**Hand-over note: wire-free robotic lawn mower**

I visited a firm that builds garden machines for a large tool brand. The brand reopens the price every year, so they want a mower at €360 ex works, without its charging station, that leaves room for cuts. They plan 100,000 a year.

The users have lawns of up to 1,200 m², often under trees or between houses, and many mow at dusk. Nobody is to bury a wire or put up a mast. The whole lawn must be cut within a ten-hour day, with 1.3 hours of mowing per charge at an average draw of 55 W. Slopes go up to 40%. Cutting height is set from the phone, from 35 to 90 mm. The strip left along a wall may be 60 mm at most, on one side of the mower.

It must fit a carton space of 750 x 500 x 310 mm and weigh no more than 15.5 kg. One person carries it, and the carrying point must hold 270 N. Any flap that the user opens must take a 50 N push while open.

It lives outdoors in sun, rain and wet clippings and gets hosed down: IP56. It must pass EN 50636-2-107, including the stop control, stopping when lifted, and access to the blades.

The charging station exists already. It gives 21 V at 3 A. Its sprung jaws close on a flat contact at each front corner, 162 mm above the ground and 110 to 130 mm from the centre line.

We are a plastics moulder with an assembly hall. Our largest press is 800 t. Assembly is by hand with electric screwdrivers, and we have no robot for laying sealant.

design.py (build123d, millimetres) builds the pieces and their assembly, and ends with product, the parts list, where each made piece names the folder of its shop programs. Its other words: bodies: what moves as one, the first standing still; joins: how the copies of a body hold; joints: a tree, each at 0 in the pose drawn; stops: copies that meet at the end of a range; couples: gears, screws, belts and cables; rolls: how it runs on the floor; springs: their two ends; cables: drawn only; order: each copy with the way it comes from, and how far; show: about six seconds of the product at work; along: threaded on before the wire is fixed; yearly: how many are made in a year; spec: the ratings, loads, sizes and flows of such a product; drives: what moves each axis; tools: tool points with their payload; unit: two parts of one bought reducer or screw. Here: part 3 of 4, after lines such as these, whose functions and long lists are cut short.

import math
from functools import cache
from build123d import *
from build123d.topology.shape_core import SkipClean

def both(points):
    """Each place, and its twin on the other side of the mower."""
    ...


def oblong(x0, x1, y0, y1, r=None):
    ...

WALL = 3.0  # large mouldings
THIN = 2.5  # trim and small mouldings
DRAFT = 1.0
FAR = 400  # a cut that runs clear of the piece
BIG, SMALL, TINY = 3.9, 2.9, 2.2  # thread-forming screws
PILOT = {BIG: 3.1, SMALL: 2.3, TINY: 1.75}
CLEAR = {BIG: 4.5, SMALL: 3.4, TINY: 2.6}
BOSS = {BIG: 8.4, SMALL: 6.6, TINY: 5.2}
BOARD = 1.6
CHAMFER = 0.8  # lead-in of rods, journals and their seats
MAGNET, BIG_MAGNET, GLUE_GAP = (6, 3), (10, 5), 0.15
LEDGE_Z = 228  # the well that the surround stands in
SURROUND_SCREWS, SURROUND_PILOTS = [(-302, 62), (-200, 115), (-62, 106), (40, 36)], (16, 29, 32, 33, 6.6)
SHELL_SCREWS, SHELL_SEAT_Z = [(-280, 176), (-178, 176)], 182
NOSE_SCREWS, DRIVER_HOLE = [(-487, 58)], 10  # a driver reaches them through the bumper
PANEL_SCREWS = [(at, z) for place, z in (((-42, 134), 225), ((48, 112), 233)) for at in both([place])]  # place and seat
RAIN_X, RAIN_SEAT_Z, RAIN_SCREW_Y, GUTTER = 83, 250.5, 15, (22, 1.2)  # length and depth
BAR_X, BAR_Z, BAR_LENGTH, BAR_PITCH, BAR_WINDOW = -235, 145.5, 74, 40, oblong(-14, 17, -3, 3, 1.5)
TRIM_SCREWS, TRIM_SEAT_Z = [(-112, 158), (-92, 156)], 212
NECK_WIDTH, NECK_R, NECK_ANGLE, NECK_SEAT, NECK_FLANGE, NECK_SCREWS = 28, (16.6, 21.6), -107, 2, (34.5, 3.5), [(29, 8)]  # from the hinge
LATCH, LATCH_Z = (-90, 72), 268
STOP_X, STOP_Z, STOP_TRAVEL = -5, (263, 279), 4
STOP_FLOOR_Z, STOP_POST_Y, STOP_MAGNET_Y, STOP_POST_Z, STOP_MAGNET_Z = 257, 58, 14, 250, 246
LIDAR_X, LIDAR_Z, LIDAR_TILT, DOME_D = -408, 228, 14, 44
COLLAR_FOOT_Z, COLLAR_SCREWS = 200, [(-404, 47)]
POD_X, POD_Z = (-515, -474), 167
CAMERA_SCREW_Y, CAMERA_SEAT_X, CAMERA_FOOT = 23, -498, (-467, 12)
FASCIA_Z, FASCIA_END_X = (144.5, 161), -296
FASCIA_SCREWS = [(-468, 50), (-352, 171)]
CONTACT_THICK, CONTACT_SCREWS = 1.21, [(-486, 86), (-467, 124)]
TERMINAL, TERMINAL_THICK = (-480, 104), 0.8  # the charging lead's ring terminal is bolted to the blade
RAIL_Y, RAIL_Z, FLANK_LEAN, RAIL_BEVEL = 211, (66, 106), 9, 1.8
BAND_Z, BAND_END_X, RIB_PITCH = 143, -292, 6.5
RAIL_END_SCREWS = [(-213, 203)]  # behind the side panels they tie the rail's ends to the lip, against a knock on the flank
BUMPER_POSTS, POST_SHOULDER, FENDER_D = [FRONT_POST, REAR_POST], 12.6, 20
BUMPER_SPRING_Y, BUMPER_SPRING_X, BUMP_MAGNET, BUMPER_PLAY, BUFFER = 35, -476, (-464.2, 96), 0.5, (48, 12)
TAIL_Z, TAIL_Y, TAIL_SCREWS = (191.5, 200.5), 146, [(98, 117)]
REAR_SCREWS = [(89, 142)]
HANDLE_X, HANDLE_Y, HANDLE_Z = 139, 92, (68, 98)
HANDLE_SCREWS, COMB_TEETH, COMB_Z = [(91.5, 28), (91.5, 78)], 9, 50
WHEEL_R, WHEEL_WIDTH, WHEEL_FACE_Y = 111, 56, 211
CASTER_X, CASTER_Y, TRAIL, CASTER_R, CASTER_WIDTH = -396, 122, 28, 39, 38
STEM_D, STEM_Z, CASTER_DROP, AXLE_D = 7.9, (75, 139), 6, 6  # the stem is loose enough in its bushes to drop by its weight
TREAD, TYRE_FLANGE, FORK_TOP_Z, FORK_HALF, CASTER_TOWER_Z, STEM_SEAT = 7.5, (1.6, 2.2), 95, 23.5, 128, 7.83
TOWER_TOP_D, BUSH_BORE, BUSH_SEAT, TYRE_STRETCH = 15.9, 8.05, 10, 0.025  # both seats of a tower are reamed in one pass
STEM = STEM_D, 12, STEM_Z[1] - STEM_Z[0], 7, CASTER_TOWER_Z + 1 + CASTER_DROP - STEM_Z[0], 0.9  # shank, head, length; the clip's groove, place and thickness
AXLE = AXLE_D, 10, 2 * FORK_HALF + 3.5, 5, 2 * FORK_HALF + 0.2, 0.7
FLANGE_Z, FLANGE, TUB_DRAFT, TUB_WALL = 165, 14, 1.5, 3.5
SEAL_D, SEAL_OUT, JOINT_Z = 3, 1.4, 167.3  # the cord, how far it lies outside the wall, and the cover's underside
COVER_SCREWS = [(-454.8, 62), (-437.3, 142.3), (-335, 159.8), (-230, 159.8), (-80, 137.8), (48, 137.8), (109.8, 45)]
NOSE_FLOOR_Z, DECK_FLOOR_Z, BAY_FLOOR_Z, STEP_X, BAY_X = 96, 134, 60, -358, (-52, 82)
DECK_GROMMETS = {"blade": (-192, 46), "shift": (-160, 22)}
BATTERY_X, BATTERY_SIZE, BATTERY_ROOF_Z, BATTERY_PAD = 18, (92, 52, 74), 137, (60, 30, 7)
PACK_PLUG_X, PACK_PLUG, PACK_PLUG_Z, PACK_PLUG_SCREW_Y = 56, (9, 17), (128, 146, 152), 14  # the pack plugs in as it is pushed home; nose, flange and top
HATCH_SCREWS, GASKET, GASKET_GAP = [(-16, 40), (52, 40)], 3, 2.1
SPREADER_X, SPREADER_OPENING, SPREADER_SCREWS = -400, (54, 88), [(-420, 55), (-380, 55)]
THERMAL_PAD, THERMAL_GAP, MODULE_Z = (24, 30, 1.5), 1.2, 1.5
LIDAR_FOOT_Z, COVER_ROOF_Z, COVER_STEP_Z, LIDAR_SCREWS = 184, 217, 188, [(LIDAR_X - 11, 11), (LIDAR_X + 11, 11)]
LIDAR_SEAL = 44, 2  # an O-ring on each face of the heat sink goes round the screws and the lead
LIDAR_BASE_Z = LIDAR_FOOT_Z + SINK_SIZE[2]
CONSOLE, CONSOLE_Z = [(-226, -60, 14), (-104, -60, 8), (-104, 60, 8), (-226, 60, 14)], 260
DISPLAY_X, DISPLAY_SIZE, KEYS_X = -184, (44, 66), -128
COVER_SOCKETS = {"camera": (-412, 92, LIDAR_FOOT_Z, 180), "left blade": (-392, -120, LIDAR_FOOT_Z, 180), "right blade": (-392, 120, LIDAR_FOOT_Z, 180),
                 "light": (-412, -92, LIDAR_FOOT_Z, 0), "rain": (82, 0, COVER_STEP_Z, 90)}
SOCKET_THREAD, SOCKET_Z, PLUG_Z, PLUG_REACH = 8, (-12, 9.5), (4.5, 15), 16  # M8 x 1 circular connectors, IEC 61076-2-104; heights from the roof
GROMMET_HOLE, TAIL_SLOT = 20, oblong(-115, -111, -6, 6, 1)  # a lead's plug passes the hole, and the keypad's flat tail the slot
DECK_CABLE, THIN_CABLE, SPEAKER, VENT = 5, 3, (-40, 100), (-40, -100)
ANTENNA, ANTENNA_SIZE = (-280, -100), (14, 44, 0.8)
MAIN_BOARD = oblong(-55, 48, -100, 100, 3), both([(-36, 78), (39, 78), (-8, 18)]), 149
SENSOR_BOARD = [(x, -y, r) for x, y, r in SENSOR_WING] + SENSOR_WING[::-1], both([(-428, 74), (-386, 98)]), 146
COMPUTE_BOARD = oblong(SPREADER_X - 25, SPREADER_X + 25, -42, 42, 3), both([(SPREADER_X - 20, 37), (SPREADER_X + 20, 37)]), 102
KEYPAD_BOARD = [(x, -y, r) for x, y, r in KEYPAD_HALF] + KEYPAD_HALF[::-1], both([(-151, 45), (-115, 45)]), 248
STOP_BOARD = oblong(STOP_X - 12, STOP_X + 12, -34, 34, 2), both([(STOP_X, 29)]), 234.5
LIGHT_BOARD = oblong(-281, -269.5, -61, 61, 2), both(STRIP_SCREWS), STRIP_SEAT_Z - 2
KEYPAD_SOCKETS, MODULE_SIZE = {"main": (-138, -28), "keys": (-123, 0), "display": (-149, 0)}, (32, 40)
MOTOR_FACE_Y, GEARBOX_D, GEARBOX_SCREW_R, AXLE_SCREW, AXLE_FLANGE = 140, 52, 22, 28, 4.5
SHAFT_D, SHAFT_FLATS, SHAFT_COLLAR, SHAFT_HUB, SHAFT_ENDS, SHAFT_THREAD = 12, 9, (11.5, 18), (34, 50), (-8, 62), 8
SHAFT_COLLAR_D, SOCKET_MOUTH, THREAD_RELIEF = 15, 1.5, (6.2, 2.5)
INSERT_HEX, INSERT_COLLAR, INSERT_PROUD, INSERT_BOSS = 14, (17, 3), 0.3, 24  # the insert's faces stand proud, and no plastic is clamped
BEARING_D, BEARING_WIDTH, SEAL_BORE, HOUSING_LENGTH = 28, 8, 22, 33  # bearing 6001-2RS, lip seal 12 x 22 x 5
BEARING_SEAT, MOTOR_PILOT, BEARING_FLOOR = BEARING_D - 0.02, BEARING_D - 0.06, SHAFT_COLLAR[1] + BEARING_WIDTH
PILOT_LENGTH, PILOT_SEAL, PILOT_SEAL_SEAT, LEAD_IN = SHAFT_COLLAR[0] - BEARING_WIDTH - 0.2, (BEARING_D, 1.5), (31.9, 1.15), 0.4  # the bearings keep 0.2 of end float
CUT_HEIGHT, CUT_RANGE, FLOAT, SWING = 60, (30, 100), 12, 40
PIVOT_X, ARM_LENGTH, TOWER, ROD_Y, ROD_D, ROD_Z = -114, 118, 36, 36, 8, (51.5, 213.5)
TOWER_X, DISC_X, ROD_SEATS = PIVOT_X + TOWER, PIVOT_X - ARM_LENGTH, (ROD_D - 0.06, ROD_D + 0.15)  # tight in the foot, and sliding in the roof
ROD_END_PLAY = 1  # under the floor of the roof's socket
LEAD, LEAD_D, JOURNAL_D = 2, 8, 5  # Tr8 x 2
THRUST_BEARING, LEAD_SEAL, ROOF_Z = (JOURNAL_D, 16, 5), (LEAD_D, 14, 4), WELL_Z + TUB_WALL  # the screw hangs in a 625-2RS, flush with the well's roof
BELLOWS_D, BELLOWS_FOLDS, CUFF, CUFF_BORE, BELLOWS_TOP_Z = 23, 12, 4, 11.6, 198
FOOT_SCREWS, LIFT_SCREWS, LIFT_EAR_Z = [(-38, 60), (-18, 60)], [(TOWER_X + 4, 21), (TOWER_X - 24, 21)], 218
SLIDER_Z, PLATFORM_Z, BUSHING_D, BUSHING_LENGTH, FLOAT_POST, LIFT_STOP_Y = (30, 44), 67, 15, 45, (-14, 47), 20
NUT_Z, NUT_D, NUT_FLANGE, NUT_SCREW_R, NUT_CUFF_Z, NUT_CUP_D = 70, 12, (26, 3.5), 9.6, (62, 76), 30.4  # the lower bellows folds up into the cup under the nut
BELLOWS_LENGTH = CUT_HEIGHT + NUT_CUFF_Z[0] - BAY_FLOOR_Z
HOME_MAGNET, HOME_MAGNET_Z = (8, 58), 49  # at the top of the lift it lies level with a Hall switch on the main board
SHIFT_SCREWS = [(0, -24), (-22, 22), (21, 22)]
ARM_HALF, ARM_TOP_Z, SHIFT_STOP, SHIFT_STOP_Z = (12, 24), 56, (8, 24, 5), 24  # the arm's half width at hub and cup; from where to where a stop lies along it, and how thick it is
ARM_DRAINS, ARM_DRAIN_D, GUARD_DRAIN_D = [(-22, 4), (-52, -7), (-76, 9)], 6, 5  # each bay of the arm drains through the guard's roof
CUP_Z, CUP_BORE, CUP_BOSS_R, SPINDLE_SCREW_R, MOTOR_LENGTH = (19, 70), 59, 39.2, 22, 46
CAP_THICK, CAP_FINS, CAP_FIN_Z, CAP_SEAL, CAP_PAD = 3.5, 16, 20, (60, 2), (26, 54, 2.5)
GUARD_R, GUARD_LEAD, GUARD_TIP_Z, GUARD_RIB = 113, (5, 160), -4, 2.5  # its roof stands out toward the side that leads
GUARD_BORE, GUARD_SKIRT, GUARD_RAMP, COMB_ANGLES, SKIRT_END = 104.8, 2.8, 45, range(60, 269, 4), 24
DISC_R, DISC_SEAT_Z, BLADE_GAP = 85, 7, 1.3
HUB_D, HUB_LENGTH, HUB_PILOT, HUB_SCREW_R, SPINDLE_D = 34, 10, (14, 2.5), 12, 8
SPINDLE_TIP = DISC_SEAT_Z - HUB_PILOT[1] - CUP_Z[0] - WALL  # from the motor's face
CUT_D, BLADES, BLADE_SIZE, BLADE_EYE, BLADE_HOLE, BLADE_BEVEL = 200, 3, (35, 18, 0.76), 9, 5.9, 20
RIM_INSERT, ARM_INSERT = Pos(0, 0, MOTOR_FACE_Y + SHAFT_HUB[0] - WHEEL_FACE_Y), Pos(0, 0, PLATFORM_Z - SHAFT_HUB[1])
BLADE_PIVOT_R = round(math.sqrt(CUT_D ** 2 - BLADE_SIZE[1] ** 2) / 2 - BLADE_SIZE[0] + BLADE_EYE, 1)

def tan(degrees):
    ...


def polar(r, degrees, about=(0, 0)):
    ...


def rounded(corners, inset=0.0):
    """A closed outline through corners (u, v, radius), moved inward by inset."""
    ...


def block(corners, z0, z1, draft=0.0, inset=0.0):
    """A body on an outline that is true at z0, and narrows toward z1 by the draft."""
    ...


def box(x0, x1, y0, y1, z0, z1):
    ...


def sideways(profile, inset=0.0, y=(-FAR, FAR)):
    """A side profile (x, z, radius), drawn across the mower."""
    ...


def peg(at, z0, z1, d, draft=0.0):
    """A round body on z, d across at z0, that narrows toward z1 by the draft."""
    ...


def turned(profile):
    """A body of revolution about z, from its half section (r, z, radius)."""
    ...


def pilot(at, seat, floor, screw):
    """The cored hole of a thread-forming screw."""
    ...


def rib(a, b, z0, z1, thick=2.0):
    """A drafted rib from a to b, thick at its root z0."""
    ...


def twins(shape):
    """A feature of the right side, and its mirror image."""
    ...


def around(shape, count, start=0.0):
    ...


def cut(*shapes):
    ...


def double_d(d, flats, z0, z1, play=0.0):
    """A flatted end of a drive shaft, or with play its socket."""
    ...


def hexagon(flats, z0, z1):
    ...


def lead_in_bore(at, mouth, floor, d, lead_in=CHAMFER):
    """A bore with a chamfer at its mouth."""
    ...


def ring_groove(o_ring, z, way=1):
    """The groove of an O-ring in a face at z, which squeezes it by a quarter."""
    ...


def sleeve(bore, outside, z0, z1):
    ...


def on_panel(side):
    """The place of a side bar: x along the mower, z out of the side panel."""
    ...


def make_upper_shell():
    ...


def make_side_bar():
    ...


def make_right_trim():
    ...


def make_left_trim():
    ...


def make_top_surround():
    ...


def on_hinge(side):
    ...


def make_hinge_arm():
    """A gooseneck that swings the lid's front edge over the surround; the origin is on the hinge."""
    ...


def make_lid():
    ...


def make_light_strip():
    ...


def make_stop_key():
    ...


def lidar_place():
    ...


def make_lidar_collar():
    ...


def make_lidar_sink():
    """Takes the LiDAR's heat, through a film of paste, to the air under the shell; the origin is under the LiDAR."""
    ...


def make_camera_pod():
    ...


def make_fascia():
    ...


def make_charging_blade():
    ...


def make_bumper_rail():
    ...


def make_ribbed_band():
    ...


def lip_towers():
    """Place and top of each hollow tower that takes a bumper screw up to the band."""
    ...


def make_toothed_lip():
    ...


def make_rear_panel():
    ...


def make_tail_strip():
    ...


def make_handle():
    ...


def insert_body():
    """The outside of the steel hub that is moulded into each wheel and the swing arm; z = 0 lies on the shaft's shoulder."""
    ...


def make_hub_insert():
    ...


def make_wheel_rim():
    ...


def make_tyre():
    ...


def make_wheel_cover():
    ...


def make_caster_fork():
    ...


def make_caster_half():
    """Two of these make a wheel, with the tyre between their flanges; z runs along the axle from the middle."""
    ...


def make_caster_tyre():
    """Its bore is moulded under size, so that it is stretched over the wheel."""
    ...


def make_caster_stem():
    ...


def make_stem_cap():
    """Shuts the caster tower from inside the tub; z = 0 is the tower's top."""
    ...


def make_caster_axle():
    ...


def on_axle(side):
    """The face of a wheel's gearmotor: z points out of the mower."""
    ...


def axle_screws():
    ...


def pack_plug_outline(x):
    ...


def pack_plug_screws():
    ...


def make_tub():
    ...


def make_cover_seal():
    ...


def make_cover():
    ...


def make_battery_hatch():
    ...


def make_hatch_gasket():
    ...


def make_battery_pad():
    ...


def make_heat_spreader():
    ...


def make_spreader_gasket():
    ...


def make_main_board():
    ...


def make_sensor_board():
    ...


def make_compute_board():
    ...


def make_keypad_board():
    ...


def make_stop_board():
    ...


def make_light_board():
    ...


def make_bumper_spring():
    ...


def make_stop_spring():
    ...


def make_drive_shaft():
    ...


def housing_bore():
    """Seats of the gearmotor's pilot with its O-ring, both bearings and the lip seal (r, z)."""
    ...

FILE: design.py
def housing_casting(stock=0.0):
    half = AXLE_SCREW + 6
    gusset = Solid.make_loft([rounded(oblong(16, x, -w, w)).moved(Pos(0, 0, z)) for x, w, z in ((33, 1.6, AXLE_FLANGE - 1), (17, 1, HOUSING_LENGTH - 6))])
    body = block(oblong(-half, half, -half, half, 6), -stock, AXLE_FLANGE, 2, -stock * tan(2)).fuse(peg((0, 0), AXLE_FLANGE - 1, HOUSING_LENGTH, 36.2, 1.5), *around(gusset, 4, 45))
    return body.cut(*[peg(at, -stock, AXLE_FLANGE, 4.4 - stock * 0.07, -2) for at in axle_screws() + [polar(GEARBOX_SCREW_R, a) for a in range(0, 360, 90)]])


def make_axle_housing():
    with BuildPart() as housing:
        add(housing_casting())
        cut(turned([(0, 0), *housing_bore(), (0, HOUSING_LENGTH)]))
    return housing.part


# ---- Cutting deck
def make_tower_foot():
    top, rods = BAY_FLOOR_Z, both([(TOWER_X, ROD_Y)])
    half = [(TOWER_X - 12, 46, 8), (-58, 70, 8), (-10, 70, 5), (-10, 50, 5), (-54, 50, 3)]
    plan = [(x, -y, r) for x, y, r in half[::-1]] + half
    with BuildPart() as foot:
        add(block(plan, top, top - 9, DRAFT))
        cut(block(plan, top - WALL, top - 10, -DRAFT, 2.6))
        add([*[peg(at, top - 1, ROD_Z[0] - 2.5, 14, DRAFT) for at in rods], peg((TOWER_X, 0), top - 1, top - 9, 11, DRAFT), rib((TOWER_X, -ROD_Y), (TOWER_X, ROD_Y), top - 1, top - 8.5, 2.4),
             *twins(rib((TOWER_X, ROD_Y), (-52, 51.5), top - 1, top - 8.5, 2.4)), peg((TOWER_X, 0), top - 1, top + CUFF, NUT_D)])
        cut(*[lead_in_bore(at, top, ROD_Z[0], ROD_SEATS[0]) for at in rods], lead_in_bore((TOWER_X, 0), top + CUFF, top - 10, JOURNAL_D + 0.25),
            *[peg(at, top + 1, top - 4, CLEAR[BIG]) for at in both(FOOT_SCREWS)])
    return foot.part


def nut_screws():
    return both([(0, NUT_SCREW_R)])


def make_lift_slider():
    """The origin is on the lead screw."""
    (z0, z1), (post_x, post_y), (home_x, home_y), (magnet, high) = SLIDER_Z, FLOAT_POST, HOME_MAGNET, BIG_MAGNET
    rods, posts = both([(0, ROD_Y)]), both([FLOAT_POST])
    plan = [(post_x - 7, -post_y - 7, 6), (11, -post_y - 3, 9), (16, -24, 9), (16, 24, 9), (home_x + 7.5, home_y + 8, 7), (0, home_y + 8, 6), (post_x - 7, post_y + 7, 6), (-17, 22, 9), (-17, -22, 9)]
    with BuildPart() as slider:
        add(block(plan, z1, z1 - WALL))
        add([peg((0, 0), NUT_Z, z1 - 1, NUT_CUP_D, -0.6), peg((0, 0), z1 - 1, z0 + 2, NUT_CUP_D + 0.6, DRAFT), *[peg(at, z1 - 1, z0, 14, DRAFT) for at in rods],
             *[part for at in posts for part in (peg(at, z1 - 1, z0 + 5, 9, DRAFT), peg(at, PLATFORM_Z + FLOAT, z1 - 1, 7.6, -0.5))],
             rib((0, -ROD_Y), (0, ROD_Y), z1 - 1, z0 + 3, 2.2), *twins(rib((0, ROD_Y), FLOAT_POST, z1 - 1, z0 + 6, 2.2)), peg(HOME_MAGNET, z1 - 1, HOME_MAGNET_Z + high, magnet + 4.4, DRAFT)])
        cut(peg((0, 0), NUT_Z - WALL, z0, NUT_CUP_D - 2 * THIN, -0.6).cut(*[peg(at, NUT_Z, NUT_CUFF_Z[0] + 0.5, BOSS[SMALL] + 0.4, DRAFT) for at in nut_screws()]))
        r = ROD_D / 2 + 0.2
        slots = [block(oblong(-r, r, y - r - 0.5, y + r + 0.5, r - 0.1), z1 + 1, z0 - 1, -0.5) for _, y in rods]  # wet nylon grows
        cut(*slots, peg((0, 0), NUT_Z + 1, NUT_CUFF_Z[0], NUT_D + 0.15, -0.5), *[pilot(at, NUT_Z, NUT_Z - 6.6, SMALL) for at in nut_screws()],
            *[hole for at in posts for hole in (pilot(at, PLATFORM_Z + FLOAT, PLATFORM_Z - 1.5, BIG), peg(at, PLATFORM_Z - 4, z0, 3.6, -0.5))],
            peg(HOME_MAGNET, HOME_MAGNET_Z, HOME_MAGNET_Z + high + 1, magnet + GLUE_GAP, -0.6), peg(HOME_MAGNET, HOME_MAGNET_Z - THIN, z0, magnet - 1, -DRAFT))
    return slider.part


def arm_flank(reach):
    """Half the swing arm's width so far ahead of its pivot."""
    return ARM_HALF[0] + (ARM_HALF[1] - ARM_HALF[0]) * reach / (ARM_LENGTH - 10)


def arm_hub_z():
    """Where the plastic of the arm's hub ends."""
    return PLATFORM_Z - SHAFT_HUB[0] - INSERT_PROUD


def shift_stops():
    """Two lugs that hang beside the arm, and meet it at the ends of its swing if a knock slips the clutch."""
    near, far, thick = SHIFT_STOP
    foot = [(-reach, arm_flank(reach) + out) for reach, out in ((near, 0.1), (far, 0.1), (far, thick), (near, thick))]
    right, left = twins(block(foot, SHIFT_STOP_Z, PLATFORM_Z - 1, -1.5))
    return [right, left.moved(Rot(0, 0, SWING))]


def carriage_casting():
    """The origin is on the swing arm's pivot; the seats are bored afterwards."""
    z0, top, rods, (post_x, post_y) = SLIDER_Z[1], PLATFORM_Z, both([(TOWER, ROD_Y)]), FLOAT_POST
    half, notch = [(TOWER + post_x - 8, post_y + 9, 8), (TOWER + 11, ROD_Y + 14, 11)], NUT_CUP_D / 2 + 1.6
    plate = block([(-19, -31, 14), *[(x, -y, r) for x, y, r in half], *half[::-1], (-29, 32, 7)], top, top - WALL, 2)
    body = plate.fuse(peg((0, 0), top - 1, top - HOUSING_LENGTH, BEARING_D + 8, 1.5), *[peg(at, top - 1, z, 21.6, 1.5) for at in rods for z in (z0, z0 + BUSHING_LENGTH)], *shift_stops(),
                      *[peg(at, top - 9, top - 1, BOSS[SMALL], -2) for at in SHIFT_SCREWS], *twins(block([(7.1, 15.5), (9.3, 12.5), (TOWER - 4.9, ROD_Y - 7.5), (TOWER - 7.1, ROD_Y - 4.5)], top - 1, z0 + 2, 1.5)))
    return body.cut(*[peg(at, top, top - 8, PILOT[SMALL] + 0.2, 1.3) for at in SHIFT_SCREWS], block(oblong(TOWER - notch, TOWER + 40, -notch, notch, notch - 1), top + 1, top - 4, -2),
                    *[peg(at, top + 1, top - 4, 9.6, 2) for at in both([(TOWER + post_x, post_y)])])

def make_deck_carriage():
    with BuildPart() as carriage:
        add(carriage_casting())
        cut(turned([(0, 0), *housing_bore(), (0, HOUSING_LENGTH)]).moved(Pos(0, 0, PLATFORM_Z) * Rot(180, 0, 0)),
            *[peg(at, SLIDER_Z[1] - 1, SLIDER_Z[1] + BUSHING_LENGTH + 1, BUSHING_D) for at in both([(TOWER, ROD_Y)])])
    return carriage.part


def cup_bosses():
    return [polar(CUP_BOSS_R, a) for a in (60, 180, 300)]


def motor_cup():
    """The outside of the blade motor's cup, and what is taken out of it; the origin is on the spindle."""
    z0, z1 = CUP_Z
    body = [peg((0, 0), z0, z1, CUP_BORE + 7.6, 0.6), *[peg(at, z0, z1, 9.4, 0.6) for at in cup_bosses()], *around(rib((CUP_BORE / 2 + 1.5, 0), (CUP_BOSS_R, 0), z0, z1, 3.4), 3, 60),
            peg((0, 0), z0 + 1, z0 - 1.5, 22)]
    holes = [peg((0, 0), z0 + WALL, z1, CUP_BORE - 0.6, -0.6), peg((0, 0), z0 - 2, z0 + 4, 16), *[peg(polar(SPINDLE_SCREW_R, a), z0 - 1, z0 + 4, 4.5) for a in range(45, 360, 90)],
             *[hole for at in cup_bosses() for hole in (pilot(at, z1, z1 - 22, BIG), pilot(at, z0, z1 - 24.5, BIG))]]
    return body, holes


def make_swing_arm():
    """A trough, braced against twist, from the pivot at the origin to the motor's cup."""
    z0, hub, reach = CUP_Z[0], arm_hub_z(), ARM_LENGTH - 10
    plan = [(0, -ARM_HALF[0]), (0, ARM_HALF[0]), (-reach, ARM_HALF[1]), (-reach, -ARM_HALF[1])]
    side = sideways([(20, 0), (20, hub - 0.7), (-SHIFT_STOP[1] - 2, hub - 0.7), (CUP_BORE / 2 + 4 - ARM_LENGTH, ARM_TOP_Z), (-ARM_LENGTH, ARM_TOP_Z), (-ARM_LENGTH, 0)])
    braces = [(-along, way * (arm_flank(along) - 1.8)) for along, way in ((22, -1), (50, 1), (88, -1))]
    cup, holes = ([shape.moved(Pos(-ARM_LENGTH, 0, 0)) for shape in shapes] for shapes in motor_cup())
    with BuildPart() as arm:
        add(block(plan, z0, ARM_TOP_Z + 2, 0.6) & side)
        cut(block(plan, z0 + WALL, ARM_TOP_Z + 3, -0.6, 3.4))
        add([*cup, peg((0, 0), z0, hub, INSERT_BOSS + 0.4, DRAFT), *[rib(a, b, z0 + 1, ARM_TOP_Z, 2.6) & side.moved(Pos(0, 0, -1)) for a, b in zip(braces, braces[1:])]])
        cut(*holes, insert_body().moved(ARM_INSERT), *[peg(at, z0 - 1, z0 + 4, ARM_DRAIN_D) for at in ARM_DRAINS])
    return arm.part


def make_motor_cap():
    """Takes the motor's heat, through a pad on its end, to fins in the disc's draught."""
    r = CUP_BORE / 2 + 6
    fin = block(oblong(GROMMET_HOLE / 2 + 8, r - 0.6, -1.4, 1.4, 1), CAP_THICK - 1, CAP_FIN_Z, 2)
    with BuildPart() as cap:
        add([peg((0, 0), 0, CAP_THICK, 2 * r, 2), *around(block(oblong(CUP_BORE / 2, CUP_BOSS_R + 4.7, -5, 5, 4), 0, CAP_THICK, 2), 3, 60)])
        add(around(fin, CAP_FINS)[1:])  # the motor's lead passes where the first would stand
        cut(ring_groove(CAP_SEAL, 0), peg((0, 0), 0, CAP_THICK, GROMMET_HOLE, -2), *[peg(at, 0, CAP_THICK, CLEAR[BIG], -2) for at in cup_bosses()])
    return cap.part


def make_blade_guard():
    """Grass passes upright through its comb, and a child's finger doesn't. The ramps of the fins lift the deck over a stone; clippings leave between skirt and comb."""
    top, roof, tip, centre = CUP_Z[0], CUP_Z[0] - WALL, GUARD_TIP_Z, polar(*GUARD_LEAD)
    r0, r1, slope = GUARD_BORE, GUARD_BORE + GUARD_SKIRT, (roof - tip) * tan(0.7)
    ramp = turned([(r0, roof + 1), (r0 + slope, tip), (r1 - slope, tip), (r1 - slope + (roof + 1 - tip) / tan(GUARD_RAMP), roof + 1)]) & peg(centre, roof + 1, tip - 1, 2 * GUARD_R - 0.6, DRAFT)
    fin = block(oblong(r0 - 2, r0 + 20, -1.35, 1.35), roof + 2, tip - 1, 0.6)
    sector = block([(0, 0), *[polar(200, a) for a in (COMB_ANGLES[-1], 330, SKIRT_END)]], roof + 2, tip - 1, 0.6)
    spoke = rib((CUP_BORE / 2 + 5, 0), (GUARD_R + 5, 0), top - 1, top + GUARD_RIB, 2.2)
    with BuildPart() as guard:
        add(peg(centre, roof, top + GUARD_RIB, 2 * GUARD_R, DRAFT))
        cut(peg(centre, top, top + GUARD_RIB + 1, 2 * (GUARD_R - WALL), -DRAFT), box(0, FAR, -ARM_HALF[0] - 3, ARM_HALF[0] + 3, top, top + 5), peg((0, 0), roof - 1, top + 1, 56))
        add([spoke.moved(Rot(0, 0, a)) & peg(centre, roof, top + 5, 2 * GUARD_R - WALL) for a in range(50, 311, 20)])
        add([turned([(r0, roof + 1), (r0 + slope, tip), (r1 - slope, tip), (r1, roof + 1)]) & sector, *[fin.moved(Rot(0, 0, a)) & ramp for a in COMB_ANGLES[:-1]]])
        cut(*[peg(at, top + 5, top, 11) for at in cup_bosses()], *[peg(at, top + 1, roof - 1, CLEAR[BIG]) for at in cup_bosses()],
            *[peg((ARM_LENGTH + x, y), top + 1, roof - 1, GUARD_DRAIN_D) for x, y in ARM_DRAINS])
    return guard.part


def blade_pivots():
    return [polar(BLADE_PIVOT_R, 360 * k / BLADES) for k in range(BLADES)]


def hub_screws():
    return [polar(HUB_SCREW_R, a) for a in (60, 180, 300)]


def make_blade_disc():
    low, seat = BLADE_GAP, DISC_SEAT_Z
    with BuildPart() as disc:
        add(turned([(HUB_PILOT[0] / 2 + 0.05, seat), (26, seat, 10), (44, low + WALL, 10), (DISC_R - 0.2, low + WALL, 1), (DISC_R, low), (43.5, low, 13), (25.5, seat - WALL, 7), (HUB_PILOT[0] / 2 + 0.05, seat - WALL)]))
        add([*[peg(at, low + 1, low + 9, 11, DRAFT) for at in blade_pivots()], *around(rib((22, 0), (BLADE_PIVOT_R - 4, 0), low + 2.8, seat + 1.5), BLADES)])
        cut(*[peg(at, low - 1, low + 7.2, 5) for at in blade_pivots()], *[peg(at, seat + 1, seat - 4, 4.5) for at in hub_screws()])
    return disc.part


def hub_profile():
    """The turned outline (r, z): z = 0 is the seat of the disc."""
    r, (pilot_d, pilot_length) = HUB_D / 2, HUB_PILOT
    return [(pilot_d / 2 - 0.5, -pilot_length), (pilot_d / 2, 0.5 - pilot_length), (pilot_d / 2, 0), (r - 0.4, 0), (r, 0.4), (r, HUB_LENGTH)]


def make_disc_hub():
    with BuildPart() as hub:
        add(turned([(SPINDLE_D / 2, -HUB_PILOT[1]), *hub_profile(), (SPINDLE_D / 2, HUB_LENGTH)]))
        cut(*[peg(at, -1, HUB_LENGTH + 1, 4) for at in hub_screws()], peg((0, 0), 0, HUB_D, 4).moved(Pos(0, 0, HUB_LENGTH / 2) * Rot(0, 90, 0)))
    return hub.part


def blade_outline():
    length, width, _ = BLADE_SIZE
    return oblong(-BLADE_EYE, length - BLADE_EYE, -width / 2, width / 2, 1)


def make_blade():
    length, width, thick = BLADE_SIZE
    run = thick / tan(BLADE_BEVEL)
    with BuildPart() as blade:
        with BuildSketch(Plane.YZ.offset(-BLADE_EYE - 1)):
            Polygon((-width / 2, 0), (width / 2, 0), (width / 2 - run, thick), (run - width / 2, thick), align=None)
        extrude(amount=length + 2)
        add(block(blade_outline(), -1, 2), mode=Mode.INTERSECT)
        Cylinder(BLADE_HOLE / 2, 4, mode=Mode.SUBTRACT)
    return blade.part


# ---- Bought parts
def screw_body(d, length, head, high, point):
    return turned([(0, -length), (d / 2 - point[0], -length), (d / 2, point[1] - length), (d / 2, 0), (head / 2, 0), (head / 2, high * 0.55), (head / 3, high), (0, high)])


def make_tapping_screw(d, length):
    with BuildPart() as screw:
        add(screw_body(d, length, 1.9 * d, 0.83 * d, (0.4 * d, 0.8 * d)))
        cut(box(-0.5 * d, 0.5 * d, -0.11 * d, 0.11 * d, 0.45 * d, d), box(-0.11 * d, 0.11 * d, -0.5 * d, 0.5 * d, 0.45 * d, d))
    return screw.part


def make_machine_screw(d, length, head, high):
    with BuildPart() as screw:
        add(screw_body(d, length, head, high, (0.12 * d, 0.12 * d)))
        cut(block([polar(0.36 * d, a) for a in range(0, 360, 60)], high * 0.4, high + 1))
    return screw.part


def make_set_screw():
    with BuildPart() as screw:
        add(turned([(0, -10), (1.55, -10), (2, -9.5), (2, 0), (0, 0)]))
        cut(block([polar(1.15, a) for a in range(0, 360, 60)], -2, 1))
    return screw.part


def make_blade_screw():
    with BuildPart() as screw:
        add(turned([(0, -BLADE_GAP - 5.5), (2, -BLADE_GAP - 5.5), (2, -BLADE_GAP), (2.8, -BLADE_GAP), (2.8, 0), (5, 0), (5, 0.8), (3, 2.4), (0, 2.4)]))
        cut(block([polar(1.45, a) for a in range(0, 360, 60)], 0.6, 3))
    return screw.part


def make_ring(bore, outside, length):
    with BuildPart() as part:
        add(sleeve(bore, outside, 0, length))
    return part.part


def make_insert():
    with BuildPart() as insert:
        add(sleeve(4, 5, -6, 0))
    return insert.part


def make_disc(d, length):
    with BuildPart() as part:
        Cylinder(d / 2, length, align=(Align.CENTER, Align.CENTER, Align.MIN))
    return part.part


def make_lock_nut():
    with BuildPart() as nut:
        add([block([polar(7.5, a) for a in range(0, 360, 60)], 0, 6.8), peg((0, 0), 6.8, 9.2, 12.2, 20)])
        cut(peg((0, 0), -1, 10, SHAFT_THREAD))
    return nut.part


def make_e_clip(groove, thick, outside):
    with BuildPart() as clip:
        add(sleeve(groove, outside, 0, thick))
        cut(block([(0, -groove * 0.42), (outside, -groove * 0.6), (outside, groove * 0.6), (0, groove * 0.42)], -1, 2))
    return clip.part


def make_o_ring(bore, cord):
    with BuildPart() as part:
        Torus((bore + cord) / 2, cord / 2)
    return part.part


def make_flanged_bush():
    bore, r = BUSH_BORE / 2, BUSH_SEAT / 2
    with BuildPart() as bush:
        add(turned([(bore, -1), (7.5, -1), (7.5, 0), (r, 0), (r, 9.5), (r - 0.3, 10), (bore, 10)]))
    return bush.part


def make_grommet():
    """Split along one side, so that it closes round a lead whose plug has passed the hole."""
    r = GROMMET_HOLE / 2
    with BuildPart() as grommet:
        add(turned([(DECK_CABLE / 2, 1.5), (r + 2, 1.5), (r + 2, 0), (r, 0), (r, -TUB_WALL), (r + 0.7, -TUB_WALL), (r - 0.5, -TUB_WALL - 1), (DECK_CABLE / 2, -TUB_WALL - 1)]))
    return grommet.part


def make_panel_socket():
    """Goes in from inside the cover, with its seal under its flange; z = 0 is the roof."""
    (z0, z1), r = SOCKET_Z, SOCKET_THREAD / 2
    with BuildPart() as socket:
        add(turned([(0, z0), (4.5, z0), (4.5, -WALL - 2.5), (6.5, -WALL - 2.5), (6.5, -WALL), (r, -WALL), (r, z1 - 0.5), (r - 0.5, z1), (0, z1)]))
    return socket.part


def make_lead_plug():
    """Angled, with its lead along x; z = 0 is the roof."""
    z0, axis = PLUG_Z
    with BuildPart() as plug:
        add([turned([(0, z0), (5, z0), (5, axis - 4.5), (4.3, axis - 4), (4.3, axis + 4.3, 2), (0, axis + 4.3)]), peg((0, 0), 0, PLUG_REACH, 7.4, 4).moved(Pos(0, 0, axis) * Rot(0, 90, 0))])
        cut(peg((0, 0), z0, SOCKET_Z[1] + 0.5, SOCKET_THREAD))
    return plug.part


def make_nut(d, flats, high):
    with BuildPart() as nut:
        add(hexagon(flats, 0, high))
        cut(peg((0, 0), -1, high + 1, d))
    return nut.part


def make_ring_terminal():
    with BuildPart() as terminal:
        add([peg((0, 0), 0, TERMINAL_THICK, 6), box(0, 7, -1.8, 1.8, 0, TERMINAL_THICK), peg((0, 0), 6, 11, 3.8).moved(Pos(0, 0, 2) * Rot(0, 90, 0))])
        cut(peg((0, 0), -1, 2, 3.2))
    return terminal.part


def make_guide_rod():
    r, length = ROD_D / 2, ROD_Z[1] - ROD_Z[0] - ROD_END_PLAY
    with BuildPart() as rod:
        add(turned([(0, 0), (r - CHAMFER, 0), (r, CHAMFER), (r, length - CHAMFER), (r - CHAMFER, length), (0, length)]))
    return rod.part


def make_bellows():
    """Its cuffs are stretched over the spigots of the foot or the roof, and of the nut."""
    r, pitch = CUFF_BORE / 2, (BELLOWS_LENGTH - 2 * CUFF) / BELLOWS_FOLDS / 2
    inside = [(r, 0), *[(BELLOWS_D / 2 - 1 if k % 2 else r, CUFF + k * pitch) for k in range(2 * BELLOWS_FOLDS + 1)], (r, BELLOWS_LENGTH)]
    with BuildPart() as bellows:
        add(turned(inside + [(x + 1, z) for x, z in inside[::-1]]))
    return bellows.part


def make_wheel_motor():
    """Its holding brake sits behind the motor, from the groove to the inner end."""
    with BuildPart() as motor:
        add(turned([(0, -100), (21, -100), (22.5, -98), (22.5, -73.5), (22, -73.5), (22, -72.5), (22.5, -72.5), (22.5, -44), (GEARBOX_D / 2, -43), (GEARBOX_D / 2, 0), (MOTOR_PILOT / 2, 0), (MOTOR_PILOT / 2, PILOT_LENGTH), (10.1, PILOT_LENGTH), (10.1, -12), (0, -12)]))
        cut(*[peg(polar(GEARBOX_SCREW_R, a), 0, -8, 4) for a in range(0, 360, 90)])
    return motor.part


def make_motor_output():
    with BuildPart() as output:
        add(peg((0, 0), -11.9, SOCKET_MOUTH - 0.2, 20))
        cut(double_d(SHAFT_D, SHAFT_FLATS, SHAFT_ENDS[0] - 0.5, 3, 0.05))
    return output.part


def worm_gearmotor():
    """A flat worm gearmotor on z = 0: its output is at the origin, and its motor points along +y."""
    return block(oblong(-16, 16, -15, 31, 3), 0, 23).fuse(peg((0, 0), 30, 62, 23).moved(Pos(0, 0, 12) * Rot(-90, 0, 0)))


def make_shift_motor():
    with BuildPart() as motor:
        add([worm_gearmotor(), peg((0, 0), 1, -PILOT_LENGTH, MOTOR_PILOT), peg((0, 0), 0, THIN - 0.5, 36),
             *[block(oblong(min(x, 0) - 4, max(x, 0) + 4, y - 4.5, y + (4.5 if x else 12), 3), 0, THIN) for x, y in SHIFT_SCREWS]])
        cut(peg((0, 0), -4, 12, 20.2), *[peg(at, -1, 4, CLEAR[SMALL]) for at in SHIFT_SCREWS])
    return motor.part


def make_lift_motor():
    ears, seat = [(x - TOWER_X, y) for x, y in both(LIFT_SCREWS)], LIFT_EAR_Z - ROOF_Z
    with BuildPart() as motor:
        add([worm_gearmotor().moved(Rot(0, 0, 90)), *[block(oblong(x - 4, x + 4, -y - 4, y + 4, 3), seat, seat + THIN) for x, y in ears if y > 0]])
        cut(peg((0, 0), -1, 16, 14.2), *[peg(at, seat - 1, seat + 4, CLEAR[SMALL]) for at in ears])
    return motor.part


def make_lift_output():
    with BuildPart() as output:
        add(peg((0, 0), 1.5, 15.9, 14))
        cut(lead_in_bore((0, 0), 1.5, 12.5, JOURNAL_D + 0.05) - box(JOURNAL_D / 2 - 0.45, 4, -4, 4, 2.5, 13))
    return output.part


def make_lead_screw():
    """Its thread runs out in a groove below a plain land for the seal. The bearing sits between the land and a clip, and a flat takes the drive."""
    r, j, root, shoulder, start, end = LEAD_D / 2, JOURNAL_D / 2 - 0.005, LEAD_D / 2 - 1.25, ROOF_Z - THRUST_BEARING[2], BAY_FLOOR_Z + CUFF + 1, BELLOWS_TOP_Z - CUFF - 4
    foot, tip = BAY_FLOOR_Z - 6, ROOF_Z + 12
    with BuildPart() as screw:
        add(turned([(0, foot), (j - CHAMFER, foot), (j, foot + CHAMFER), (j, start), (r, start + 1.5), (r, end - 1), (root, end), (root, end + LEAD), (r, end + LEAD + 1), (r, shoulder - 0.6),
                    (r - 0.5, shoulder), (j, shoulder), (j, ROOF_Z), (2, ROOF_Z), (2, ROOF_Z + 0.75), (j, ROOF_Z + 0.75), (j, tip - CHAMFER), (j - CHAMFER, tip), (0, tip)]))
        cut(box(j - 0.5, 4, -4, 4, ROOF_Z + 2, tip + 1))
    return screw.part


def make_lead_nut():
    with BuildPart() as nut:
        add([sleeve(LEAD_D + 0.1, NUT_FLANGE[0], NUT_Z, NUT_Z + NUT_FLANGE[1]), sleeve(LEAD_D + 0.1, NUT_D, NUT_CUFF_Z[0] - CUFF, NUT_CUFF_Z[1] + CUFF)])
        cut(*[peg(at, NUT_Z - 1, NUT_Z + 4, 3.5) for at in nut_screws()])
    return nut.part


def make_blade_motor():
    with BuildPart() as motor:
        add(turned([(SPINDLE_D / 2 + 0.05, 0), (28, 0), (28, MOTOR_LENGTH - 0.8), (27.2, MOTOR_LENGTH), (0, MOTOR_LENGTH), (0, 40), (SPINDLE_D / 2 + 0.05, 40)]))
        cut(*[peg(polar(SPINDLE_SCREW_R, a), 0, 7, 4) for a in range(45, 360, 90)])
    return motor.part


def make_spindle():
    with BuildPart() as spindle:
        add(peg((0, 0), SPINDLE_TIP, 39.9, SPINDLE_D - 0.02))
        cut(box(SPINDLE_D / 2 - 0.5, 5, -4, 4, SPINDLE_TIP - 1, SPINDLE_TIP + 12), peg((0, 0), SPINDLE_TIP, SPINDLE_TIP + 10, 4))
    return spindle.part


def make_pack_plug():
    nose, flange, top = PACK_PLUG_Z
    with BuildPart() as plug:
        add([block(pack_plug_outline(PACK_PLUG_X), nose, top), block(oblong(PACK_PLUG_X - 6, PACK_PLUG_X + 6, -18, 18, 4), flange, flange + THIN)])
        cut(*[peg(at, flange - 1, flange + 4, CLEAR[SMALL]) for at in pack_plug_screws()])
    return plug.part


def make_battery():
    length, width, height = BATTERY_SIZE
    with BuildPart() as battery:
        add(block(oblong(-length / 2, length / 2, -width / 2, width / 2, 5), 0, -height))
        cut(block(pack_plug_outline(PACK_PLUG_X - BATTERY_X), 1, PACK_PLUG_Z[0] - BATTERY_ROOF_Z - 0.5, inset=-0.05))
    return battery.part


def make_lidar():
    r = DOME_D / 2
    head = turned([(0, -4), (r + 2.5, -4), (r + 2.5, 3.2), (r + 1.5, 4), (0, 4)]).fuse(Solid.make_sphere(r, angle1=0, angle2=68).moved(Pos(0, 0, 1.5)))
    with BuildPart() as lidar:
        add([block(oblong(LIDAR_X - 26, LIDAR_X + 26, -28, 28, 6), LIDAR_BASE_Z, COLLAR_FOOT_Z - 1), block(oblong(-410, -398, -52, 52, 3), COLLAR_FOOT_Z - 8, COLLAR_FOOT_Z),
             peg((LIDAR_X, 0), COLLAR_FOOT_Z - 2, 240, DOME_D + 2) & box(-40, 40, -40, 40, -60, 0).moved(lidar_place()), head.moved(lidar_place())])
        cut(ring_groove(LIDAR_SEAL, LIDAR_BASE_Z).moved(Pos(LIDAR_X, 0, 0)), *[peg(at, LIDAR_BASE_Z, LIDAR_BASE_Z + 7, 3) for at in both(LIDAR_SCREWS)],
            *[peg(at, COLLAR_FOOT_Z, COLLAR_FOOT_Z - 7, 3) for at in both(COLLAR_SCREWS)])
    return lidar.part


def make_camera():
    (x0, x1), foot = POD_X, FASCIA_Z[1]
    lens = turned([(0, 0), (8.3, 0), (8.3, 8), (7.3, 8.6), (5.5, 8.6), (4.5, 7.6), (3, 8.4), (0, 8.8)]).moved(Pos(x0 + 11, 0, POD_Z) * Rot(0, -90, 0))
    with BuildPart() as camera:
        add([box(x0 + 10, x1, -14, 14, POD_Z - 14, POD_Z + 14), lens, box(CAMERA_SEAT_X, CAMERA_SEAT_X + THIN, -28, 28, POD_Z - 5, POD_Z + 5), box(x1 - 1, CAMERA_FOOT[0] + 6, -17, 17, foot, foot + THIN)])
        cut(*[peg(at, foot - 1, foot + 4, CLEAR[SMALL]) for at in both([CAMERA_FOOT])], *[peg((y, POD_Z), CAMERA_SEAT_X - 1, CAMERA_SEAT_X + 4, CLEAR[SMALL]).moved(Plane.YZ.location) for y in (-CAMERA_SCREW_Y, CAMERA_SCREW_Y)])
    return camera.part


def make_rain_sensor():
    with BuildPart() as sensor:
        add([block(oblong(-5.6, 5.6, -7.6, 7.6, 2), -2, 12), block(oblong(-5, 5, -20, 20, 4), -2, 0), *[peg((0, y), 11, 13.5, 3) for y in (-3.5, 3.5)]])
        cut(*[peg(at, 1, -3, CLEAR[SMALL]) for at in both([(0, RAIN_SCREW_Y)])])
    return sensor.part


def make_slab(length, width, thick):
    with BuildPart() as slab:
        add(block(oblong(-length / 2, length / 2, -width / 2, width / 2, 1), 0, thick))
    return slab.part


def make_keypad():
    with BuildPart() as keypad:
        add([block(CONSOLE, 0, 0.8, inset=4), *[peg((KEYS_X, y), 0.5, 1.8, 16, 30) for y in (-36, -12, 12, 36)]])
    return keypad.part


# ---- Places
def down(places, z):
    """Screws whose heads bear at z and whose shanks point down."""
    return [Pos(*at, z) for at in places]


def up(places, z):
    return [Pos(*at, z) * Rot(180, 0, 0) for at in places]


def within(frames, places):
    return [frame * place for frame in frames for place in places]


def along(z):
    return [Pos(0, 0, z)]


HERE = Location()
WHEELS = [Pos(0, side * WHEEL_FACE_Y, WHEEL_R) * Rot(90, 0, 0) * Rot(0, 90 + side * 90, 0) for side in (-1, 1)]
AXLES, HINGE_ARMS = [on_axle(-1), on_axle(1)], [on_hinge(-1), on_hinge(1)]
CASTERS = down(both([(CASTER_X, CASTER_Y)]), 0)
CASTER_HUBS = within(CASTERS, [Pos(TRAIL, 0, CASTER_R) * Rot(-90, 0, 0)])
SLIDER, CARRIAGE, ARM = (Pos(x, 0, CUT_HEIGHT) for x in (TOWER_X, PIVOT_X, DISC_X))
SHAFTS = [*AXLES, CARRIAGE * Pos(0, 0, PLATFORM_Z) * Rot(180, 0, 0)]
BEARINGS = within(SHAFTS, along(SHAFT_COLLAR[1]) + along(SHAFT_COLLAR[0] - BEARING_WIDTH))
STOP_POSTS, FLOAT_POSTS = both([(STOP_X, STOP_POST_Y)]), both([(TOWER_X + FLOAT_POST[0], FLOAT_POST[1])])
SOCKETS, TERMINALS = [Pos(x, y, z) * Rot(0, 0, heading) for x, y, z, heading in COVER_SOCKETS.values()], down(both([TERMINAL]), FASCIA_Z[1] + CONTACT_THICK)
THRUST_SEAT, BELLOWS_Z = Pos(TOWER_X, 0, ROOF_Z - THRUST_BEARING[2]), (BAY_FLOOR_Z, CUT_HEIGHT + NUT_CUFF_Z[1])
FLOAT_TOP, BUMPER_UNDERSIDE = CUT_HEIGHT + PLATFORM_Z + FLOAT, BAND_Z - THIN
BIG_SCREWS = {  # length and places
    "Cover screw": (16, down(both(COVER_SCREWS), JOINT_Z + WALL)),
    "Axle screw": (16, within(AXLES, down(axle_screws(), AXLE_FLANGE))),
    "Bumper screw": (16, [place for at, z in lip_towers() for place in up([at], z - THIN)]),
    "Fascia screw": (13, down(both(FASCIA_SCREWS), FLANGE_Z)),
    "Shell screw": (13, up(both(SHELL_SCREWS + REAR_SCREWS), SHELL_SEAT_Z - THIN) + up(both(NOSE_SCREWS), FASCIA_Z[1] - THIN)),
    "Surround screw": (13, up(both(SURROUND_SCREWS), LEDGE_Z - THIN)),
    "Post screw": (13, up(STOP_POSTS, STOP_POST_Z - 1) + down(FLOAT_POSTS, FLOAT_TOP + 1) + up(both(BUMPER_POSTS), BUMPER_UNDERSIDE - 1)),
    "Handle screw": (16, up(both(HANDLE_SCREWS), HANDLE_Z[1] - WALL)),
    "Hatch screw": (16, up(both(HATCH_SCREWS), BAY_FLOOR_Z - GASKET_GAP - WALL)),
    "Foot screw": (16, up(both(FOOT_SCREWS), BAY_FLOOR_Z - WALL)),
    "Spreader screw": (16, up(both(SPREADER_SCREWS), NOSE_FLOOR_Z - GASKET_GAP - WALL)),
    "Cap screw": (13, within([ARM], down(cup_bosses(), CUP_Z[1] + CAP_THICK))),
    "Guard screw": (13, within([ARM], up(cup_bosses(), CUP_Z[0] - WALL)))}
SMALL_SCREWS = {
    "Board screw": (9.5, [place for _, screws, z in (MAIN_BOARD, SENSOR_BOARD, COMPUTE_BOARD) for place in down(screws, z + BOARD)]),
    "Keypad screw": (9.5, [place for _, screws, z in (KEYPAD_BOARD, STOP_BOARD) for place in up(screws, z - BOARD)]),
    "Trim screw": (9.5, up(both(TRIM_SCREWS), TRIM_SEAT_Z - THIN) + up(both([(RAIN_X, RAIN_SCREW_Y)]), RAIN_SEAT_Z - 2)),
    "Panel screw": (9.5, [place for at, z in PANEL_SCREWS for place in up([at], z - THIN)]),
    "Rail screw": (9.5, up(both(RAIL_END_SCREWS), RAIL_Z[0] - THIN)),
    "Tail screw": (9.5, up(both(TAIL_SCREWS), TAIL_Z[1] - 0.5 - THIN)),
    "Nose screw": (9.5, down(both(CONTACT_SCREWS), FASCIA_Z[1] + CONTACT_THICK) + down(both([CAMERA_FOOT]), FASCIA_Z[1] + THIN)),
    "Pod screw": (9.5, [Pos(CAMERA_SEAT_X + THIN, y, POD_Z) * Rot(0, 90, 0) for y in (-CAMERA_SCREW_Y, CAMERA_SCREW_Y)]),
    "Shift motor screw": (9.5, within([CARRIAGE], down(SHIFT_SCREWS, PLATFORM_Z + THIN))),
    "Lift motor screw": (9.5, down(both(LIFT_SCREWS), LIFT_EAR_Z + THIN)),
    "Hinge screw": (9.5, within(HINGE_ARMS, up(both(NECK_SCREWS), NECK_SEAT - NECK_FLANGE[1]))),
    "Plug screw": (9.5, down(pack_plug_screws(), PACK_PLUG_Z[1] + THIN)),
    "Nut screw": (9.5, within([SLIDER], down(nut_screws(), NUT_Z + NUT_FLANGE[1])))}
TINY_SCREWS = {
    "Bar screw": (8, within([on_panel(-1), on_panel(1)], up([(-BAR_PITCH / 2, 0), (BAR_PITCH / 2, 0)], -WALL))),
    "Strip screw": (9.5, up(LIGHT_BOARD[1], LIGHT_BOARD[2] - BOARD))}
SCREWS = {name: (d, *row) for d, table in ((BIG, BIG_SCREWS), (SMALL, SMALL_SCREWS), (TINY, TINY_SCREWS)) for name, row in table.items()}
MAGNETS = [place for at, z in (((CASTER_X, CASTER_Y), STEM_Z[1]), ((STOP_X, STOP_MAGNET_Y), STOP_MAGNET_Z), (LATCH, LATCH_Z - MAGNET[1]), (LATCH, LATCH_Z)) for place in down(both([at]), z)]

if __name__ == "__main__":
    def copies(piece, places):
        return [place * piece for place in places]

    def screws(name):
        d, length, places = SCREWS[name]
        return copies(make_tapping_screw(d, length), places)

    assembly = Compound(children=[
        HERE * make_tub(),  # Tub-1
        HERE * make_cover(),  # Cover-1
        Pos(0, 0, FLANGE_Z + SEAL_D / 2) * make_cover_seal(),  # Cover seal-1
        HERE * make_upper_shell(),  # Upper shell-1
        HERE * make_top_surround(),  # Top surround-1
        HERE * make_lid(),  # Lid-1
        *copies(make_hinge_arm(), HINGE_ARMS),  # Hinge arm
        HERE * make_light_strip(),  # Light strip-1
        Pos(STOP_X, 0, 0) * make_stop_key(),  # Stop key-1
        *copies(make_stop_spring(), down(STOP_POSTS, STOP_FLOOR_Z)),  # Stop spring
        *copies(make_side_bar(), [on_panel(-1), on_panel(1)]),  # Side bar
        HERE * make_left_trim(),  # Left trim-1
        HERE * make_right_trim(),  # Right trim-1
        HERE * make_lidar_collar(),  # LiDAR collar-1
        HERE * make_lidar(),  # LiDAR-1
        Pos(LIDAR_X, 0, LIDAR_FOOT_Z) * make_lidar_sink(),  # LiDAR sink-1
        *copies(make_o_ring(*LIDAR_SEAL), [Pos(LIDAR_X, 0, z + 0.75) for z in (LIDAR_FOOT_Z, LIDAR_BASE_Z)]),  # LiDAR O-ring
        HERE * make_camera_pod(),  # Camera pod-1
        HERE * make_camera(),  # Camera-1
        Pos(RAIN_X, 0, RAIN_SEAT_Z) * make_rain_sensor(),  # Rain sensor-1
        HERE * make_fascia(),  # Fascia-1
        *copies(make_charging_blade(), up([(0, 0)], FASCIA_Z[1] + CONTACT_THICK) + along(FASCIA_Z[1])),  # Charging blade
        *copies(make_ring_terminal(), TERMINALS),  # Ring terminal
        *copies(make_machine_screw(3, 8, 5.6, 2.4), within(TERMINALS, along(TERMINAL_THICK))),  # Terminal screw
        *copies(make_nut(3, 5.5, 4), within(TERMINALS, along(-CONTACT_THICK - 4))),  # Terminal nut
        HERE * make_bumper_rail(),  # Bumper rail-1

        HERE * make_ribbed_band(),  # Ribbed band-1
        HERE * make_toothed_lip(),  # Toothed lip-1
        *copies(make_bumper_spring(), [Pos(BUMPER_SPRING_X, y, BAND_Z - THIN / 2) * Rot(0, 90, 0) for y in (-BUMPER_SPRING_Y, BUMPER_SPRING_Y)]),  # Bumper spring
        HERE * make_rear_panel(),  # Rear panel-1
        HERE * make_tail_strip(),  # Tail strip-1
        HERE * make_handle(),  # Handle-1
        *copies(make_wheel_rim(), WHEELS),  # Wheel rim
        *copies(make_tyre(), WHEELS),  # Tyre
        *copies(make_wheel_cover(), WHEELS),  # Wheel cover
        *copies(make_hub_insert(), within(SHAFTS, along(SHAFT_HUB[0]))),  # Hub insert
        *copies(make_axle_housing(), AXLES),  # Axle housing
        *copies(make_wheel_motor(), AXLES),  # Wheel motor
        *copies(make_motor_output(), AXLES),  # Wheel motor output
        *copies(make_o_ring(GEARBOX_D, 2), within(AXLES, along(-1.4))),  # Gearbox O-ring
        *copies(make_machine_screw(4, 10, 7, 4), within(AXLES, down([polar(GEARBOX_SCREW_R, a) for a in range(0, 360, 90)], AXLE_FLANGE))),  # Gearbox screw
        *copies(make_o_ring(*PILOT_SEAL), within(SHAFTS, along(PILOT_SEAL_SEAT[1] / 2))),  # Pilot O-ring
        *copies(make_drive_shaft(), SHAFTS),  # Drive shaft
        *copies(make_ring(SHAFT_D, 17.1, BEARING_WIDTH), BEARINGS),  # Inner ring
        *copies(make_ring(17.3, BEARING_D, BEARING_WIDTH), BEARINGS),  # Outer ring
        *copies(make_ring(SHAFT_D, SEAL_BORE, 5), within(SHAFTS, along(HOUSING_LENGTH - 5.5))),  # Shaft seal
        *copies(make_ring(8.4, 16, 1.6), within(SHAFTS, along(SHAFT_HUB[1]))),  # Hub washer
        *copies(make_lock_nut(), within(SHAFTS, along(SHAFT_HUB[1] + 1.6))),  # Hub nut
        *copies(make_caster_fork(), CASTERS),  # Caster fork
        *copies(make_caster_stem(), within(CASTERS, along(STEM_Z[0]))),  # Caster stem
        *copies(make_flanged_bush(), within(CASTERS, along(NOSE_FLOOR_Z) + up([(0, 0)], CASTER_TOWER_Z))),  # Stem bush
        *copies(make_e_clip(STEM[3], STEM[5], 2 * STEM[3]), within(CASTERS, along(STEM_Z[0] + STEM[4]))),  # Stem clip
        *copies(make_stem_cap(), within(CASTERS, along(CASTER_TOWER_Z))),  # Stem cap
        *copies(make_caster_half(), within(CASTER_HUBS, [HERE, Rot(180, 0, 0)])),  # Caster half
        *copies(make_caster_tyre(), CASTER_HUBS),  # Caster tyre
        *copies(make_caster_axle(), within(CASTER_HUBS, along(-FORK_HALF))),  # Caster axle
        *copies(make_e_clip(AXLE[3], AXLE[5], 11), within(CASTER_HUBS, along(AXLE[4] - FORK_HALF))),  # Axle clip
        HERE * make_tower_foot(),  # Tower foot-1
        *copies(make_guide_rod(), down(both([(TOWER_X, ROD_Y)]), ROD_Z[0])),  # Guide rod
        Pos(TOWER_X, 0, ROOF_Z) * make_lift_motor(),  # Lift motor-1
        Pos(TOWER_X, 0, ROOF_Z) * make_lift_output(),  # Lift motor output-1
        THRUST_SEAT * Pos(0, 0, -LEAD_SEAL[2] - 0.3) * make_ring(*LEAD_SEAL),  # Lead screw seal-1
        THRUST_SEAT * make_ring(JOURNAL_D, 7.5, THRUST_BEARING[2]),  # Thrust inner ring-1
        THRUST_SEAT * make_ring(7.7, *THRUST_BEARING[1:]),  # Thrust outer ring-1
        Pos(TOWER_X, 0, ROOF_Z) * make_e_clip(4, 0.7, 9),  # Lead screw clip-1
        Pos(TOWER_X, 0, 0) * make_lead_screw(),  # Lead screw-1
        SLIDER * make_lead_nut(),  # Lead nut-1
        *copies(make_bellows(), [Pos(TOWER_X, 0, z) for z in BELLOWS_Z]),  # Bellows
        SLIDER * Pos(*HOME_MAGNET, HOME_MAGNET_Z) * make_disc(*BIG_MAGNET),  # Home magnet-1
        SLIDER * make_lift_slider(),  # Lift slider-1
        CARRIAGE * make_deck_carriage(),  # Deck carriage-1
        *copies(make_ring(ROD_D + 0.02, BUSHING_D - 0.03, BUSHING_LENGTH), within([SLIDER], down(both([(0, ROD_Y)]), SLIDER_Z[1]))),  # Ball bushing
        CARRIAGE * Pos(0, 0, PLATFORM_Z) * make_shift_motor(),  # Shift motor-1
        SHAFTS[2] * make_motor_output(),  # Shift motor output-1
        CARRIAGE * make_swing_arm(),  # Swing arm-1
        ARM * Pos(0, 0, CUP_Z[0] + WALL) * make_blade_motor(),  # Blade motor-1
        ARM * Pos(0, 0, CUP_Z[0] + WALL) * make_spindle(),  # Blade spindle-1
        ARM * Pos(0, 0, CUP_Z[0] - 1.2) * make_ring(SPINDLE_D, 16, 4),  # Spindle seal-1
        *copies(make_machine_screw(4, 8, 7.6, 2.2), within([ARM], up([polar(SPINDLE_SCREW_R, a) for a in range(45, 360, 90)], CUP_Z[0]))),  # Blade motor screw
        ARM * Pos(0, 0, CUP_Z[1]) * make_motor_cap(),  # Motor cap-1
        ARM * Pos(0, 0, CUP_Z[1] + 0.75) * make_o_ring(*CAP_SEAL),  # Cap O-ring-1
        ARM * Pos(0, 0, CUP_Z[0] + WALL + MOTOR_LENGTH) * make_ring(*CAP_PAD),  # Motor pad-1
        ARM * make_blade_guard(),  # Blade guard-1
        ARM * Pos(0, 0, DISC_SEAT_Z) * make_disc_hub(),  # Disc hub-1
        ARM * Pos(SPINDLE_D / 2 + 9.5, 0, DISC_SEAT_Z + HUB_LENGTH / 2) * Rot(0, 90, 0) * make_set_screw(),  # Set screw-1
        ARM * Pos(0, 0, DISC_SEAT_Z - HUB_PILOT[1] - 1) * make_ring(4.3, 12, 1),  # Spindle washer-1
        ARM * up([(0, 0)], DISC_SEAT_Z - HUB_PILOT[1] - 1)[0] * make_machine_screw(4, 8, 7.6, 2.2),  # Spindle screw-1
        ARM * make_blade_disc(),  # Blade disc-1
        *copies(make_machine_screw(4, 10, 7.6, 2.2), within([ARM], up(hub_screws(), DISC_SEAT_Z - WALL))),  # Disc screw
        *copies(make_insert(), within([ARM], up(blade_pivots(), BLADE_GAP))),  # Blade insert
        *copies(make_blade(), [ARM * Rot(0, 0, 360 * k / BLADES) * Pos(BLADE_PIVOT_R, 0, 0) for k in range(BLADES)]),  # Blade
        *copies(make_blade_screw(), within([ARM], up(blade_pivots(), 0))),  # Blade screw
        Pos(BATTERY_X, 0, BATTERY_ROOF_Z) * make_battery(),  # Battery-1
        HERE * make_pack_plug(),  # Pack plug-1
        Pos(BATTERY_X, 0, BAY_FLOOR_Z) * make_battery_hatch(),  # Battery hatch-1
        Pos(BATTERY_X, 0, BAY_FLOOR_Z - GASKET_GAP) * make_hatch_gasket(),  # Hatch gasket-1
        Pos(BATTERY_X, 0, BAY_FLOOR_Z - GASKET_GAP) * make_battery_pad(),  # Battery pad-1
        Pos(SPREADER_X, 0, NOSE_FLOOR_Z) * make_heat_spreader(),  # Heat spreader-1
        Pos(SPREADER_X, 0, NOSE_FLOOR_Z - GASKET_GAP) * make_spreader_gasket(),  # Spreader gasket-1
        Pos(SPREADER_X, 0, NOSE_FLOOR_Z + MODULE_Z - THERMAL_GAP) * make_slab(*THERMAL_PAD),  # Thermal pad-1
        Pos(SPREADER_X, 0, NOSE_FLOOR_Z + MODULE_Z) * make_slab(*MODULE_SIZE, COMPUTE_BOARD[2] - NOSE_FLOOR_Z - MODULE_Z),  # Processor module-1
        Pos(0, 0, MAIN_BOARD[2]) * make_main_board(),  # Main board-1
        Pos(0, 0, SENSOR_BOARD[2]) * make_sensor_board(),  # Sensor board-1
        Pos(0, 0, COMPUTE_BOARD[2]) * make_compute_board(),  # Compute board-1
        Pos(0, 0, KEYPAD_BOARD[2] - BOARD) * make_keypad_board(),  # Keypad board-1
        Pos(0, 0, STOP_BOARD[2] - BOARD) * make_stop_board(),  # Stop board-1
        up([(0, 0)], LIGHT_BOARD[2])[0] * make_light_board(),  # Light board-1
        Pos(0, 0, CONSOLE_Z) * make_keypad(),  # Keypad-1
        Pos(DISPLAY_X, 0, CONSOLE_Z - WALL - 4) * make_slab(*DISPLAY_SIZE, 4),  # Display-1
        Pos(*SPEAKER, COVER_ROOF_Z - WALL - 6) * make_disc(28, 6),  # Speaker-1
        Pos(*VENT, COVER_ROOF_Z) * make_disc(13, 0.4),  # Vent membrane-1
        Pos(*ANTENNA, COVER_ROOF_Z - WALL - ANTENNA_SIZE[2]) * make_slab(*ANTENNA_SIZE),  # Antenna-1
        *copies(make_panel_socket(), SOCKETS),  # Panel socket
        *copies(make_nut(SOCKET_THREAD, 13, 4), SOCKETS),  # Socket nut
        *copies(make_lead_plug(), SOCKETS),  # Lead plug
        *copies(make_grommet(), down(DECK_GROMMETS.values(), ROOF_Z) + [ARM * Pos(0, 0, CUP_Z[1] + CAP_THICK)]),  # Deck grommet
        *copies(make_disc(*MAGNET), MAGNETS),  # Magnet
        *copies(make_disc(*BIG_MAGNET), down(both([BUMP_MAGNET]), BAND_Z + 0.1)),  # Bumper magnet
